**Left hood hinge for a small car: product brief**

**Who needs it and why**
- A maker of low-priced cars needs a hinge for the hood's left rear corner. A mirrored hinge, ordered separately, carries the right.
- The owner lifts the nose by hand and sets the car's prop rod. The front latch and rubber buffers hold the hood shut.

**Volume and cost**
- 100,000 left hinges a year.
- A cheap product: cost matters greatly.

**What it fits**
- Body: a flat upright wall with two M8 bolts and 24 mm washers. The front bolt is 65 mm ahead of the rear one and 10 mm higher.
- Hood: two M8 studs, 56 mm apart, 18 mm inboard of the wall's face.
- Shut, the rear stud is about 63 mm above the front bolt, and the hood slopes about 11° down to the nose.
- The hood's rear edge is 120 mm behind the rear stud.

**Targets**
- Opens at least 55°.
- The rear edge starts upward and forward, never drops below its shut height, and ends at least 50 mm further forward.
- Shut, fits within 240 mm length and 120 mm height, 20 mm outboard and 45 mm inboard of the wall's face.
- At most 0.8 kg.
- Adjusts at least 2 mm each way along, up and across the car.
- One fitter can hang it on a bolt already started.
- Unfitted, it stays at the angle it is set to.

**Loads and life**
- Hood: 10 kg, 1.1 m long, on two hinges; double the weight for bumps.
- 100 N by hand at the nose, against full opening.
- 330 N upward under one rear corner.
- 10,000 openings without grease; at most 0.2 mm play in any joint when new.
- Rain and road salt: 96 hours of salt spray.

## Design

Positions are in mm from the rear body pivot A, with x forward and y up.

## What the hood asks of one hinge

- Weight with bumps: 10 kg on two hinges, doubled, is about 100 N.
- Hand at the nose: 50 N per hinge at 1.1 m, or 55 N·m against the opening stop.
- Push under the corner: 330 N at the hood's rear edge, 120 mm behind the rear stud.

The 20 mm of depth outboard of the wall and the path of the rear edge decide the layout.

## Getting the rear edge out of the cowl

**1. Four pivots instead of one.** A single pivot is cheaper. But for the rear edge to start forward as the nose rises, the pivot must lie above that edge, which means above the hood's skin. Two links give a moving centre of rotation that needs no metal there. When shut, it lies 53 mm behind and 54 mm above the upper rear pivot C.

**2. Link lengths.** The body pivots A and B are 100 apart, the short link AC is 106, the long link BD is 157, and the hood pivots C and D are 40 apart. The short link swings 56.7° and the hood turns 62°. The rear edge goes 84 mm forward. It rises about 20 mm on the way and ends 8 mm above its shut height. CD and BD stay at least 27° from lining up, so the loop does not lock.

**3. Cranked arms.** Shut, a straight long link would cover about 4 mm of the front bolt's washer. Its elbow leaves 4.5 mm beside the washer instead. With the bolts centred in their holes, the short link's lower bend clears the rear washer by 2.4 mm when shut and the front one by 1.6 mm when open. Adjusted by 3 mm, a washer can reach behind the link, where 6 mm of depth is free for it.

## Stacking everything into 20 mm

**4. Pressed seats.** Flat brackets would put the rivet tails on the mounting face. The body bracket's pivot seats are therefore pressed 7.5 mm outboard. That depth is the links' 4 mm sideways step, plus the hood bracket's 2.5 mm recess, plus 1 mm between its web and the wall plane. The formed ends of rivets A and B lie 5.5 mm outboard of the wall's face. The outermost rivet head is 10.5 + 4.8 + 2.5 = 17.8 mm from the wall.

**5. Strip.** Both brackets are 3 mm S355 and both links 4 mm S355, in the cold-forming grade. A 2.5 mm rib stiffens each link and passes the hood bracket's bead with 2.55 mm to spare.

## Stopping a hood that is a 1.1 m lever

**6. A pin, not a dimple.** A heel on the long link meets a stop on the hood bracket, 18.4 mm from D. The nose load gives 54 N·m about D and the short link takes back 8, so the stop carries 46 N·m / 18.4 mm = 2.5 kN. A pressed dimple costs nothing extra. But even a flank at 55° to the sheet would push the link sideways with 2.5 / tan 55° = 1.8 kN, ignoring friction. A riveted 12 mm pin has a square flank.

**7. Stresses at that stop.**
- Pin, at its 8 mm tail: 2.5 kN × 3.05 mm / 50 mm³ = 153 MPa.
- Rivet D carries about 2.8 kN, the vector sum of the pin and short-link forces. Its 8 mm tail sees 2.8 kN × 2.4 mm / 50 mm³ = 134 MPa. Cold-headed C10C yields at about 300 MPa.
- Long link's arm: at most 46 N·m / 280 mm³ = 165 MPa, plus about 40 MPa from the sideways step and the pull.
- Hood bracket's neck, just behind the flange: 53 N·m / 384 mm³ = 138 MPa.

**8. The corner push.** With the hood latched shut, the latch takes about 13 N of the 330 N. The other 317 N acts on links only 14° apart, so the short link carries 317 × sin 70° / sin 14° = 1.2 kN and the long link about 1.1 kN. The short link's elbow sees 1.2 kN × 20 mm / 267 mm³ = 90 MPa, plus about 105 MPa from the sideways step and the pull. The hood bracket's neck sees about 41 N·m, less than at the stop.

## Pivots that neither rattle nor need grease

**9. Bushes.** Plain rivets in steel eyes are cheaper, but they need clearance to turn, and clearance rattles. Each eye gets a bought steel-backed PTFE bush with a 0.5 mm wall, its flange on one face and its plain end flared over the other. The plated rivet shoulder is 12.04 mm in a 12.00 mm bore. That squeezes the 0.25 mm lining by 0.02 mm a side, so there is drag and no radial play. At the stop, the bush at D carries 2.8 kN / (12 × 3.1 mm) = 75 MPa.

**10. End play.** The shoulder is 4.8 mm long. The eye is coined to 3.7 mm and the two flanges add 1.0 mm, which leaves 0.1 mm. Coining holds this whatever the strip's thickness.

## Hanging and adjusting it on the car

**11. Body fixings.** A 14 mm square hole gives an M8 bolt 3 mm each way. The rear slot is 16 mm wide and opens downward through a mouth of about 10 mm, so the bracket drops over a started bolt.

**12. Hood fixings.** Two slots, 10 × 16 mm, give 4 mm each way across the car and 1 mm along it.

**13. Closing stop.** A tab on the body bracket's tail steps into the short link's plane and stops the bare hinge from folding further. On the car, the buffers act first.

## Making 100,000 a year

- **Brackets:** blanked, pressed, trimmed and pierced. Laser cutting would save the blanking tool, but the seats need press tools anyway. Pressing asks for one thickness, sloped walls and 4 mm inside bends.
- **Links:** the same, with coined eyes. The 13 mm bores are shaved after piercing, so that the bush has a true seat.
- **Rivets and pin:** cold-headed. The rivet shoulders are ground, then zinc plated.
- **Bought:** four flanged bushes, 12 × 13 × 6 mm.
- **Paint:** one electrocoat dip of the riveted hinge. The bushes conduct, so the links are coated too, and no paint lies in the clamped joints.

## Order of assembly

1. Press two bushes into each link, flare their plain ends and size the bores.
2. Lay both links on the body bracket. Push rivets A and B through from the link side and form their tails.
3. Rivet the stop pin into the hood bracket.
4. Lay the hood bracket on the upper eyes and set rivets C and D.
5. Swing the hinge from stop to stop and gauge the mounting faces.
6. Phosphate, electrocoat and bake.

## Check against the brief

| Target | Verdict |
|---|---|
| Opens 55° | Met: 62° |
| Rear edge up and forward, 50 mm | Met: 84 mm forward, never below shut height |
| 240 × 120 mm shut | Met: about 214 × 106 mm |
| 20 mm outboard, 45 mm inboard | Met: 17.8 and 38.5 mm |
| 0.8 kg | Met: about 83 cm³ of steel, 650 g |
| 2 mm adjustment | Met: 3 mm along and up, 4 mm across |
| Hangs on a started bolt | Met: open slot |
| Holds its angle unfitted | To be tested: drag estimated at 1 N·m per pivot |
| 100 N at the nose | Pin, rivet D, long link and hood bracket's neck stay below yield by the sums above; bending of the sheet around the pin still to be worked out, body bracket to be tested |
| 330 N at the corner, 100 N with bumps | Links and hood bracket stay below yield (point 8); body bracket to be tested |
| Play 0.2 mm | Met: no radial play; end play 0.1 mm, estimated 0.02 to 0.18 mm with tolerances |
| 10,000 openings, 96 h salt spray | To be tested |
| Low cost | Not costed: press tools, rivets and bushes to be priced before release |

Weak spots still open:
- A 20 m/s gust under the open hood would put an estimated 5 kN on the stop pin and bring its tail to about its yield. The long link's arm would see 5 kN × 18.4 mm / 280 mm³ = 329 MPa, and its sideways step takes that past 355 MPa. The pin needs a 10 mm tail and the link a wider arm, unless the buyer rules such gusts out.
- The holes for the pin and upper rivets leave only about 5 mm of sheet to the hood bracket's upper edge, and the pin pushes toward that edge. Shear there is 2.5 kN / (2 × 5 mm × 3 mm) = 83 MPa, against about 200 MPa at yield. The sheet's bending around the pin has still to be worked out.
- The closing tab has no buffer. It suits the bare hinge, not a hand's push at the nose. I must ask the buyer whether the car's buffers are in before the hood is first shut; if not, the tab needs its own.

design.py (build123d, millimetres) builds the pieces and their assembly, and ends with product, the parts list, where each made piece names the folder of its shop programs. Its other words: bodies: what moves as one, the first standing still; joins: how the copies of a body hold; joints: a tree, each at 0 in the pose drawn; holds_by: the pair that keeps a setting, or hand, or load; stops: copies that meet at the end of a range; loops: pins that close a linkage; order: each copy with the way it comes from, and how far; show: about six seconds of the product at work; stands: false if it is held, hung or bolted down; mounted: what a wall, door or bench holds; set: formed after fitting; part_of: the larger machine; yearly: how many are made in a year; spec: the ratings, loads, sizes and flows of such a product.

FILE: design.py
"""Left four-bar hood hinge. Each stamping is drawn in its own XY plane, with +Z toward the car's middle."""
import math

from build123d import *


# Linkage: A and B on the body bracket, C and D on the hood bracket
AB, AC, BD, CD = 100, 106, 157, 40
AB_ANGLE, CD_ANGLE = -5, 7  # on their own brackets
AC_ANGLE = 110  # the short link, part open
SHUT, OPEN = -24.7, 32  # the short link's swing from there to its stops

# Pressings
BRACKET_T, LINK_T = 3, 4
BEND_R = 4  # inside
SLOPE, SEAT_SLOPE, STEP_SLOPE = 35, 55, 25  # walls of ribs and recess, of seats, of the links' steps
SEAT_DEPTH, RECESS_DEPTH, STEP = 7.5, 2.5, 4  # the hood bracket stays 1 mm off the car's wall
TABLE, TABLE_H = 500, 30  # the block that forms are cut from reaches past every outline

# Pivots: a thin bush is pressed into each eye, flared against a dead stop, and sized by a mandrel
BUSH_BORE, BUSH_WALL, BUSH_FLANGE, BUSH_FLARE, BUSH_OVERSIZE = 12, 0.5, 18, 15.5, 0.04
BUSH_D = BUSH_BORE + 2 * BUSH_WALL
EYE_D, EYE_T, EYE_CHAMFER = 22, 3.7, 0.3  # coined to +-0.03 thick, whatever the strip's thickness
BOSS_H, BOSS_D, BOSS_FOOT_D = 0.5, 23, 26  # the coining stands each eye proud of its link
PLAY = 0.1  # along each pivot
GRIP, ZINC = 0.04, 0.008  # the plated shoulder squeezes the PTFE tape, so that the pivot drags and can't rattle
SHOULDER_D, SHOULDER_L = BUSH_BORE + GRIP - 2 * ZINC, EYE_T + 2 * BUSH_WALL + PLAY  # before plating
LEAD_L, LEAD_W = 0.6, 0.2  # leads the shoulder into the bush
HEAD_D, HEAD_H, HEAD_R, TAIL_D = 17, 2.5, 1, 8
UPSET_D, UPSET_H, UPSET_R, CUP_D, CUP_DEPTH = 10.5, 2, 1.5, 4.5, 0.8

# Stop pin: riveted between C and D, solid through the sheet; the long link's heel meets it at full opening
PIN_AT, PIN_CUP_D, PIN_CUP_DEPTH = (21.5, 2.5), 6, 1.8
PIN_D, PIN_L, PIN_R = 12, 5.5, 0.5

# Body bracket, from A. Corners are (x, y, radius).
BODY_OUTLINE = [(-66, 8.5, 3), (-58, 5, 10), (-52, 1.5, 10), (-44, -8.5, 12), (-38, -11.5, 2), (-35.5, -8, 1.5),
                (-39.5, -4.5, 4), (-39.5, 8, 4), (-23.5, 8, 4), (-23.5, -4, 4), (-26, -7.5, 3), (-25, -12.5, 4),
                (-4, -16.5, 60), (30, -18.5, 200), (123.5, -20, 12), (122, 7, 10), (68, 19.5, 200), (30, 27.5, 200),
                (-3, 30.5, 100), (-39, 23.5, 22), (-49.5, 13.5, 1.5), (-59.5, 21, 6), (-64.5, 21, 2.5)]
TAB_X, TAB_DEPTH, TAB_SLOPE = -51, 12, 65  # the tail steps into the short link's plane and stops the bare hinge shut
SEAT_W, SEAT_L, SEAT_TOP, SEAT_B_X = 28.5, 70, 23, 78.5
SQUARE, SQUARE_R, SQUARE_AT = 14, 4, (33.5, 10)
GAUGE_D, BODY_GAUGE_AT = 5.5, (115, 0)

# Hood bracket, from C, with x along the flange
FLANGE_Y, FLANGE_W, FLANGE_FROM = 15, 39.5, 66
WEB_OUTLINE = [(-15.5, 6.5, 4), (-15, -24.5, 16), (161, -22, 20), (164, -2, 20), (165, 5.5, 4), (178, 4, 6.5), (177.5, -7.5, 2),
               (182.5, -7.5, 2.5), (185.5, -1, 10), (185, 8, 20), (187.5, 20, 0), (78, 20, 0), (72, 3.5, 8), (58, 5.5, 20),
               (45, 15, 14), (-3, 8.5, 40)]
FLANGE_OUTLINE = [(-20, -10, 0), (189, -10, 0), (185.5, 20, 30), (177, FLANGE_W, 20), (89.5, FLANGE_W, 27), (77, 0.5, 0),
                  (-20, 0.5, 0)]  # as (x, z, radius)
RECESS_OUTLINE = [(-12, 30, 8), (-12, -16, 14), (145, -16, 7.5), (145, 0, 7.5), (55, 0, 5), (55, 30, 8)]
STUD_X, STUD_PITCH, STUD_Z, SLOT_W, SLOT_L, SLOT_R = 106, 56, 19, 10, 16, 2
HOOD_GAUGE_D, HOOD_GAUGE_AT = 6.5, (156, -7.5)

# Links, from the lower pivot, with x toward the upper one. A step is (x, y, angle) of its foot;
# a rib starts at that share of the path and runs up into the step.
RIB_W, RIB_H = 13.5, 2.5  # lower than the step, so that it passes 2.5 mm from the hood bracket's bead
SHORT_W, SHORT_STEP, SHORT_RIB_FROM = 20, (84, 10, -30), 0.25
SHORT_PATH = [(0, 0, 0), (19, -9.5, 15), (66, 23, 18), (AC, 0, 0)]
EAR_AT, EAR_D = (86.5, 29), 6
EAR_OUTLINE = [(65, 20, 0), (65, 29.5, 0), (78, 30.5, 6), (85, 38.5, 7), (95, 34, 7), (93, 19, 5), (100, 14, 0), (90, 8, 0)]
LONG_W, LONG_STEP, LONG_RIB_FROM = 20.5, (120, -7, -25), 0.24
LONG_PATH = [(0, 0, 0), (21, 9, 16), (81, -17.5, 22), (BD, 0, 0)]
CRADLE_PLAY, BLEND_R = 0.25, 2
HEEL_OUTLINE = [(-9, 2.6, 0), (0, 6.6, PIN_D / 2 + CRADLE_PLAY), (4.5, 4.6, 1.5), (4.5, 10, 4), (-3, 17, 0),
                (-10, 12, 0)]  # from the stop pin at full opening, with x away from D


def polar(length, angle):
    return Vector(length, 0).rotate(Axis.Z, angle)


def heading(way):
    return math.degrees(math.atan2(way.Y, way.X))


A, B = Vector(0, 0), polar(AB, AB_ANGLE)


def upper_pivots(swing):
    """C and D, with the short link swung forward by that angle."""
    c = polar(AC, AC_ANGLE - swing)
    span = (B - c).length
    return c, c + polar(CD, heading(B - c) + math.degrees(math.acos((CD**2 + span**2 - BD**2) / (2 * CD * span))))


def rounded(corners, close=True):
    """A line through corners (x, y, radius)."""
    radii = [r for _, _, r in (corners if close else corners[1:-1])]
    with BuildLine() as line:
        FilletPolyline([(x, y) for x, y, _ in corners], radius=radii, close=close)
    return line.wire()


def outline(corners):
    """The face inside those corners, looking up."""
    face = Face(rounded(corners))
    return face if face.normal_at().Z > 0 else -face


def band(path, width):
    """A strip along a path, with round ends."""
    face = Face(path.offset_2d(width / 2))
    return face if face.normal_at().Z > 0 else -face


def beyond(x, y, angle):
    """The face that lies beyond a line across a piece."""
    with BuildSketch() as field:
        with Locations(Location((x, y), angle)):
            RectangleRounded(80, 120, 15, align=(Align.MIN, Align.CENTER))
    return field.face()


def table(skin):
    """A flat form, before anything is pressed into it."""
    with BuildPart() as block:
        with Locations((0, 0, -skin)):
            Box(TABLE, TABLE, TABLE_H, align=(Align.CENTER, Align.CENTER, Align.MAX))
    return block.part


def mouth(foot, skin, slope):
    """The face `foot` as it lies `skin` under the sheet's front; the slope is negative for a hollow."""
    with BuildSketch() as face:
        add(foot)
        offset(amount=-skin * math.tan(math.radians(slope / 2)))
    return Pos(0, 0, -skin) * face.face()


def emboss(form, foot, height, t, skin, slope):
    """Raises or sinks the face `foot` in a form that lies `skin` under the front of a sheet t thick."""
    if height > 0:
        extrude(mouth(foot, skin, slope), height, taper=90 - slope)
    else:
        extrude(-mouth(foot, skin, -slope), -height, taper=90 - slope, mode=Mode.SUBTRACT)
    hollow, crown = form.edges(Select.LAST).filter_by(Plane.XY).group_by(Axis.Z)
    fillet(hollow, BEND_R + skin)
    fillet(crown, BEND_R + t - skin)


def body_form(skin):
    """All that lies behind the body bracket's front face (skin 0) or its back face (skin = thickness)."""
    with BuildSketch() as seat_a:
        with Locations((0, SEAT_TOP - SEAT_L / 2)):
            SlotOverall(SEAT_L, SEAT_W, rotation=90)
    with BuildPart() as form:
        add(table(skin))
        emboss(form, seat_a.face(), -SEAT_DEPTH, BRACKET_T, skin, SEAT_SLOPE)
        emboss(form, beyond(SEAT_B_X, 0, 0), -SEAT_DEPTH, BRACKET_T, skin, SEAT_SLOPE)
        emboss(form, beyond(TAB_X, 0, 180), -TAB_DEPTH, BRACKET_T, skin, TAB_SLOPE)
    return form.part


def make_body_bracket():
    """Its front face, z = 0, lies on the car's wall."""
    with BuildPart() as bracket:
        extrude(outline(BODY_OUTLINE), -TABLE_H)
        add(body_form(0), mode=Mode.INTERSECT)
        add(body_form(BRACKET_T), mode=Mode.SUBTRACT)
        with BuildSketch():
            with Locations(A, B):
                Circle(TAIL_D / 2)
            with Locations(BODY_GAUGE_AT):
                Circle(GAUGE_D / 2)
            with Locations(SQUARE_AT):  # this hole and the open slot take the car's M8 bolts and 24 mm washers
                RectangleRounded(SQUARE, SQUARE, SQUARE_R)
        extrude(amount=-TABLE_H, mode=Mode.SUBTRACT)
    return bracket.part


def hood_form(skin):
    """All that lies behind the hood bracket's front face or its back face."""
    with BuildPart() as form:
        add(table(skin))
        with Locations((FLANGE_FROM, FLANGE_Y + skin, -skin)):
            Box(TABLE / 2 - FLANGE_FROM, TABLE_H, FLANGE_W + 10, align=Align.MIN)
        fillet(form.edges(Select.LAST).filter_by(Axis.X).group_by(Axis.Z)[0].sort_by(Axis.Y)[0], BEND_R + skin)
        emboss(form, outline(RECESS_OUTLINE), -RECESS_DEPTH, BRACKET_T, skin, SLOPE)
    return form.part


def make_hood_bracket():
    with BuildPart() as bracket:
        extrude(outline(WEB_OUTLINE), 2 * FLANGE_W, both=True)
        with BuildSketch(Plane.XZ):
            add(outline(FLANGE_OUTLINE))
            with Locations((STUD_X, STUD_Z)):  # slots for the hood's M8 studs and DIN 6923 flange nuts, 17.9 across
                RectangleRounded(SLOT_W, SLOT_L, SLOT_R, mode=Mode.SUBTRACT)
            with Locations((STUD_X + STUD_PITCH, STUD_Z)):
                SlotOverall(SLOT_L, SLOT_W, rotation=90, mode=Mode.SUBTRACT)
        extrude(amount=FLANGE_W, both=True, mode=Mode.INTERSECT)
        add(hood_form(0), mode=Mode.INTERSECT)
        add(hood_form(BRACKET_T), mode=Mode.SUBTRACT)
        with Locations((0, 0), polar(CD, CD_ANGLE), PIN_AT):
            Hole(TAIL_D / 2)
        with Locations(HOOD_GAUGE_AT):
            Hole(HOOD_GAUGE_D / 2)
    return bracket.part


def link_form(path, step, rib_from, skin):
    """All that lies behind a link's front face or its back face: a step, a rib that runs into it, and two coined eyes."""
    with BuildPart() as rib:
        extrude(mouth(band(rounded(path, close=False).trim(rib_from, 1), RIB_W), skin, SLOPE), RIB_H, taper=90 - SLOPE)
        fillet(rib.edges().group_by(Axis.Z)[-1], BEND_R + LINK_T - skin)
    rise = BOSS_H + (LINK_T - EYE_T if skin else 0)
    with BuildPart() as form:
        add(table(skin))
        emboss(form, beyond(*step), STEP, LINK_T, skin, STEP_SLOPE)
        add(rib)
        fillet(form.edges(Select.LAST).group_by(Axis.Z)[0].sort_by(Axis.X)[0], BEND_R + skin)
        with Locations((0, 0, -skin), (path[-1][0], 0, STEP - skin)):
            Cone(BOSS_FOOT_D / 2, BOSS_D / 2, rise, align=(Align.CENTER, Align.CENTER, Align.MIN))
            with Locations(Location((0, 0, rise), (0 if skin else 180, 0, 0))):  # breaks the edge for the bush's bend
                Cone(BUSH_D / 2 + EYE_CHAMFER, BUSH_D / 2 - EYE_CHAMFER, 2 * EYE_CHAMFER,
                     align=(Align.CENTER, Align.CENTER, Align.MIN), mode=Mode.ADD if skin else Mode.SUBTRACT)
    return form.part


def short_form(skin):
    return link_form(SHORT_PATH, SHORT_STEP, SHORT_RIB_FROM, skin)


def long_form(skin):
    return link_form(LONG_PATH, LONG_STEP, LONG_RIB_FROM, skin)


def link_outline(path, width, lug):
    """A link's arm with its two eyes, and its ear or heel."""
    with BuildSketch() as plan:
        add([band(rounded(path, close=False), width), lug])
        with Locations(path[0][:2], path[-1][:2]):
            Circle(EYE_D / 2)
        offset(amount=BLEND_R)  # out and back rounds the inside corners
        offset(amount=-BLEND_R)
    return plan.face()


def short_outline():
    return link_outline(SHORT_PATH, SHORT_W, outline(EAR_OUTLINE))


def long_outline():
    c, d = upper_pivots(OPEN)
    pin = (Vector(PIN_AT) - polar(CD, CD_ANGLE)).rotate(Axis.Z, heading(d - c) - CD_ANGLE - heading(d - B))
    return link_outline(LONG_PATH, LONG_W, Location((BD + pin.X, pin.Y), heading(pin)) * outline(HEEL_OUTLINE))


def make_short_link():
    with BuildPart() as link:
        extrude(short_outline(), TABLE_H, both=True)
        add(short_form(0), mode=Mode.INTERSECT)
        add(short_form(LINK_T), mode=Mode.SUBTRACT)
        with Locations((0, 0), (AC, 0)):
            Hole(BUSH_D / 2)
        with Locations(EAR_AT):
            Hole(EAR_D / 2)
    return link.part


def make_long_link():
    with BuildPart() as link:
        extrude(long_outline(), TABLE_H, both=True)
        add(long_form(0), mode=Mode.INTERSECT)
        add(long_form(LINK_T), mode=Mode.SUBTRACT)
        with Locations((0, 0), (BD, 0)):
            Hole(BUSH_D / 2)
    return link.part


def set_tail(piece, cup_d, cup_depth):
    """A tail through a bracket, and the cupped end that the orbital riveter forms on it."""
    Cylinder(TAIL_D / 2, BRACKET_T, align=(Align.CENTER, Align.CENTER, Align.MIN))
    with Locations((0, 0, BRACKET_T)):
        Cylinder(UPSET_D / 2, UPSET_H, align=(Align.CENTER, Align.CENTER, Align.MIN))
    fillet(piece.edges().sort_by(Axis.Z)[-1], UPSET_R)
    with Locations((0, 0, BRACKET_T + UPSET_H)):
        Cone(cup_d / 4, cup_d / 2, cup_depth, align=(Align.CENTER, Align.CENTER, Align.MAX), mode=Mode.SUBTRACT)


def make_rivet():
    """As set. The shoulder bears on the bracket's back at z = 0. The tail's straight knurl is left off."""
    with BuildPart() as rivet:
        Cylinder(SHOULDER_D / 2, SHOULDER_L, align=(Align.CENTER, Align.CENTER, Align.MAX))
        chamfer(rivet.edges().sort_by(Axis.Z)[-1], LEAD_W, LEAD_L, reference=rivet.faces().sort_by(Axis.Z)[-1])
        with Locations((0, 0, -SHOULDER_L)):
            Cylinder(HEAD_D / 2, HEAD_H, align=(Align.CENTER, Align.CENTER, Align.MAX))
        fillet(rivet.edges().sort_by(Axis.Z)[0], HEAD_R)
        set_tail(rivet, CUP_D, CUP_DEPTH)
    return rivet.part


def make_stop_pin():
    """As set. The body bears on the bracket's back at z = 0."""
    with BuildPart() as pin:
        Cylinder(PIN_D / 2, PIN_L, align=(Align.CENTER, Align.CENTER, Align.MAX))
        fillet(pin.edges().sort_by(Axis.Z)[0], PIN_R)
        set_tail(pin, PIN_CUP_D, PIN_CUP_DEPTH)
    return pin.part


def make_bush():
    """Steel-backed PTFE bush for a 12 mm pin and a 13 H7 eye, as flared and sized. The eye's front is z = 0."""
    with BuildPart() as bush:
        Cylinder(BUSH_FLANGE / 2, BUSH_WALL, align=(Align.CENTER, Align.CENTER, Align.MIN))
        Cylinder((BUSH_D + BUSH_OVERSIZE) / 2, EYE_T, align=(Align.CENTER, Align.CENTER, Align.MAX))
        with Locations((0, 0, -EYE_T)):
            Cylinder(BUSH_FLARE / 2, BUSH_WALL, align=(Align.CENTER, Align.CENTER, Align.MAX))
        fillet(bush.edges().filter_by(GeomType.CIRCLE).sort_by(SortBy.RADIUS)[:2], EYE_CHAMFER)
        Hole(BUSH_BORE / 2)
        fillet(bush.edges(Select.LAST).filter_by(GeomType.CIRCLE), BUSH_WALL + EYE_CHAMFER)
    return bush.part


# The upper pivots, and the level of each face toward the car's middle
C, D = upper_pivots(0)
HOOD_ANGLE = heading(D - C) - CD_ANGLE
SEAT_Z = -SEAT_DEPTH - BRACKET_T
EYE_Z = SEAT_Z - BUSH_WALL - PLAY / 2
LINK_Z = EYE_Z - BOSS_H
HOOD_Z = SEAT_Z + STEP + BRACKET_T + RECESS_DEPTH
UPRIGHT = Plane.XZ.location * Pos(0, 20)


def place(point, z=0, angle=0):
    return UPRIGHT * Location((point.X, point.Y, z), (0, 0, angle))


def spot(point):
    return list(place(point, LINK_Z).position)


if __name__ == "__main__":
    rivet, bush = make_rivet(), make_bush()
    pivots = [(A, 0), (B, 0), (C, STEP), (D, STEP)]
    assembly = Compound(children=[
        place(A) * make_body_bracket(),  # Body bracket-1
        place(A, LINK_Z, AC_ANGLE) * make_short_link(),  # Short link-1
        place(B, LINK_Z, heading(D - B)) * make_long_link(),  # Long link-1
        place(C, HOOD_Z, HOOD_ANGLE) * make_hood_bracket(),  # Hood bracket-1
        place(C, SEAT_Z + STEP, HOOD_ANGLE) * Pos(PIN_AT) * make_stop_pin(),  # Stop pin-1
        *[place(at, SEAT_Z + up) * rivet for at, up in pivots],  # Rivet
        *[place(at, EYE_Z + up) * bush for at, up in pivots],  # Bush
    ])

# The strip is cold-forming S355MC
ELECTROCOAT = "#555555 paint"  # over phosphate, on the riveted hinge; the bushes conduct, so that one dip coats it all
STEEL = {"material": "structural steel S355", "finish": ELECTROCOAT}
HEADED = {"material": "cold-heading steel C10C", "finish": ELECTROCOAT, "set": True}
HOOD_L = 1100  # from the stop pin to the hood's nose
FLANGE = place(C, HOOD_Z, HOOD_ANGLE) * Pos(0, FLANGE_Y + BRACKET_T, STUD_Z)
STUDS, NOSE = (list((FLANGE * Pos(x, 0)).position) for x in (STUD_X + STUD_PITCH / 2, PIN_AT[0] + HOOD_L))
LIFTING = list(polar(1, 90 + HOOD_ANGLE).rotate(Axis.X, 90))
product = {
    "name": "Left hood hinge",
    "yearly": 100000,
    "part_of": "car",
    "stands": False,
    "mounted": ["Body bracket-1"],
    "pieces": {
        "Body bracket": {"folder": "body_bracket", **STEEL},
        "Hood bracket": {"folder": "hood_bracket", **STEEL},
        "Short link": {"folder": "short_link", **STEEL},
        "Long link": {"folder": "long_link", **STEEL},
        "Rivet": {"folder": "rivet", **HEADED},
        "Stop pin": {"folder": "stop_pin", **HEADED},
        # Sold with one flange and a lengthwise joint; drawn as flared to two, without the joint
        "Bush": {"bought": "flanged hinge bush 12 x 13 x 6, flange 18, flared and sized after fitting", "set": True,
                 "material": "0.25 mm mild steel strip lined with 0.25 mm of conductive PTFE tape", "finish": "zinc steel", "grams": 0.9},
    },
    "bodies": {
        "body": ["Body bracket-1", "Rivet-1", "Rivet-2"],
        "short link": ["Short link-1", "Bush-1", "Bush-3"],
        "long link": ["Long link-1", "Bush-2", "Bush-4"],
        "hood": ["Hood bracket-1", "Rivet-3", "Rivet-4", "Stop pin-1"],
    },
    "joins": [
        ["Rivet-1", "Body bracket-1", "stake"], ["Rivet-2", "Body bracket-1", "stake"],
        ["Rivet-3", "Hood bracket-1", "stake"], ["Rivet-4", "Hood bracket-1", "stake"], ["Stop pin-1", "Hood bracket-1", "stake"],
        # Each bush is pressed in, and its plain end is flared over the eye
        *[[f"Bush-{n}", link, how] for n, link in enumerate(2 * ["Short link-1", "Long link-1"], 1) for how in ("press", "stake")],
    ],
    "joints": [
        # The hand lifts the hood, not the short link. All four pivots drag, which holds the bare hinge;
        # the car's prop rod holds the hood
        {"name": "lift", "type": "hinge", "on": "body", "moves": "short link", "at": spot(A), "axis": [0, 1, 0],
         "range": [SHUT, OPEN], "holds_by": ["Rivet-1", "Bush-1"]},
        # These two follow the loop and end at the same stops: -20 to 18 and -70 to 49 degrees
        {"name": "front pivot", "type": "hinge", "on": "body", "moves": "long link", "at": spot(B), "axis": [0, 1, 0]},
        {"name": "hood pivot", "type": "hinge", "on": "short link", "moves": "hood", "at": spot(C), "axis": [0, 1, 0]},
    ],
    "loops": [{"between": ["long link", "hood"], "at": spot(D), "axis": [0, 1, 0]}],
    "stops": [
        # On the car, the latch and the rubber buffers stop the hood before this one is met
        {"joint": "lift", "at": SHUT, "between": ["Short link-1", "Body bracket-1"]},
        {"joint": "lift", "at": OPEN, "between": ["Long link-1", "Stop pin-1"]},
    ],
    "order": [
        # Bushes are flared and sized in their links; all is electrocoated after the last rivet
        {"put": ["Body bracket-1"]},
        {"group": "short", "steps": [{"put": ["Short link-1"]}, {"put": ["Bush-1", "Bush-3"], "from": [0, -1, 0], "travel": 15}]},
        {"put": ["@short"], "from": [0, 1, 0], "travel": 25},
        {"group": "long", "steps": [{"put": ["Long link-1"]}, {"put": ["Bush-2", "Bush-4"], "from": [0, -1, 0], "travel": 15}]},
        {"put": ["@long"], "from": [0, 1, 0], "travel": 25},
        {"put": ["Rivet-1", "Rivet-2"], "from": [0, 1, 0], "travel": 20},
        {"group": "hood", "steps": [{"put": ["Hood bracket-1"]}, {"put": ["Stop pin-1"], "from": [0, 1, 0], "travel": 15}]},
        {"put": ["@hood"], "from": [0, -1, 0], "travel": 25},
        {"put": ["Rivet-3", "Rivet-4"], "from": [0, 1, 0], "travel": 20},
    ],
    "spec": {
        "size": [210, 56, 181],
        "grams": 650,
        "loads": [
            # The hood's weight with a bump, while the car's latch or prop rod keeps the hinge from folding
            {"on": "Hood bracket-1", "newtons": 100, "way": [0, 0, -1], "at": STUDS},
            # An arm's push under the hood's rear corner
            {"on": "Hood bracket-1", "newtons": 330, "way": LIFTING, "at": STUDS},
            # A hand's 100 N at the nose, on two hinges: 55 N m each. It turns with the hood up to the opening stop,
            # where it puts 2.5 kN on the pin and 2.8 kN on pivot D
            {"on": "Hood bracket-1", "newtons": 50, "way": LIFTING, "at": NOSE},
        ],
    },
    "show": [
        {"move": {"lift": SHUT}, "seconds": 1.5},
        {"move": {"lift": OPEN}, "seconds": 3},
        {"move": {"lift": 0}, "seconds": 1.5},
    ],
}
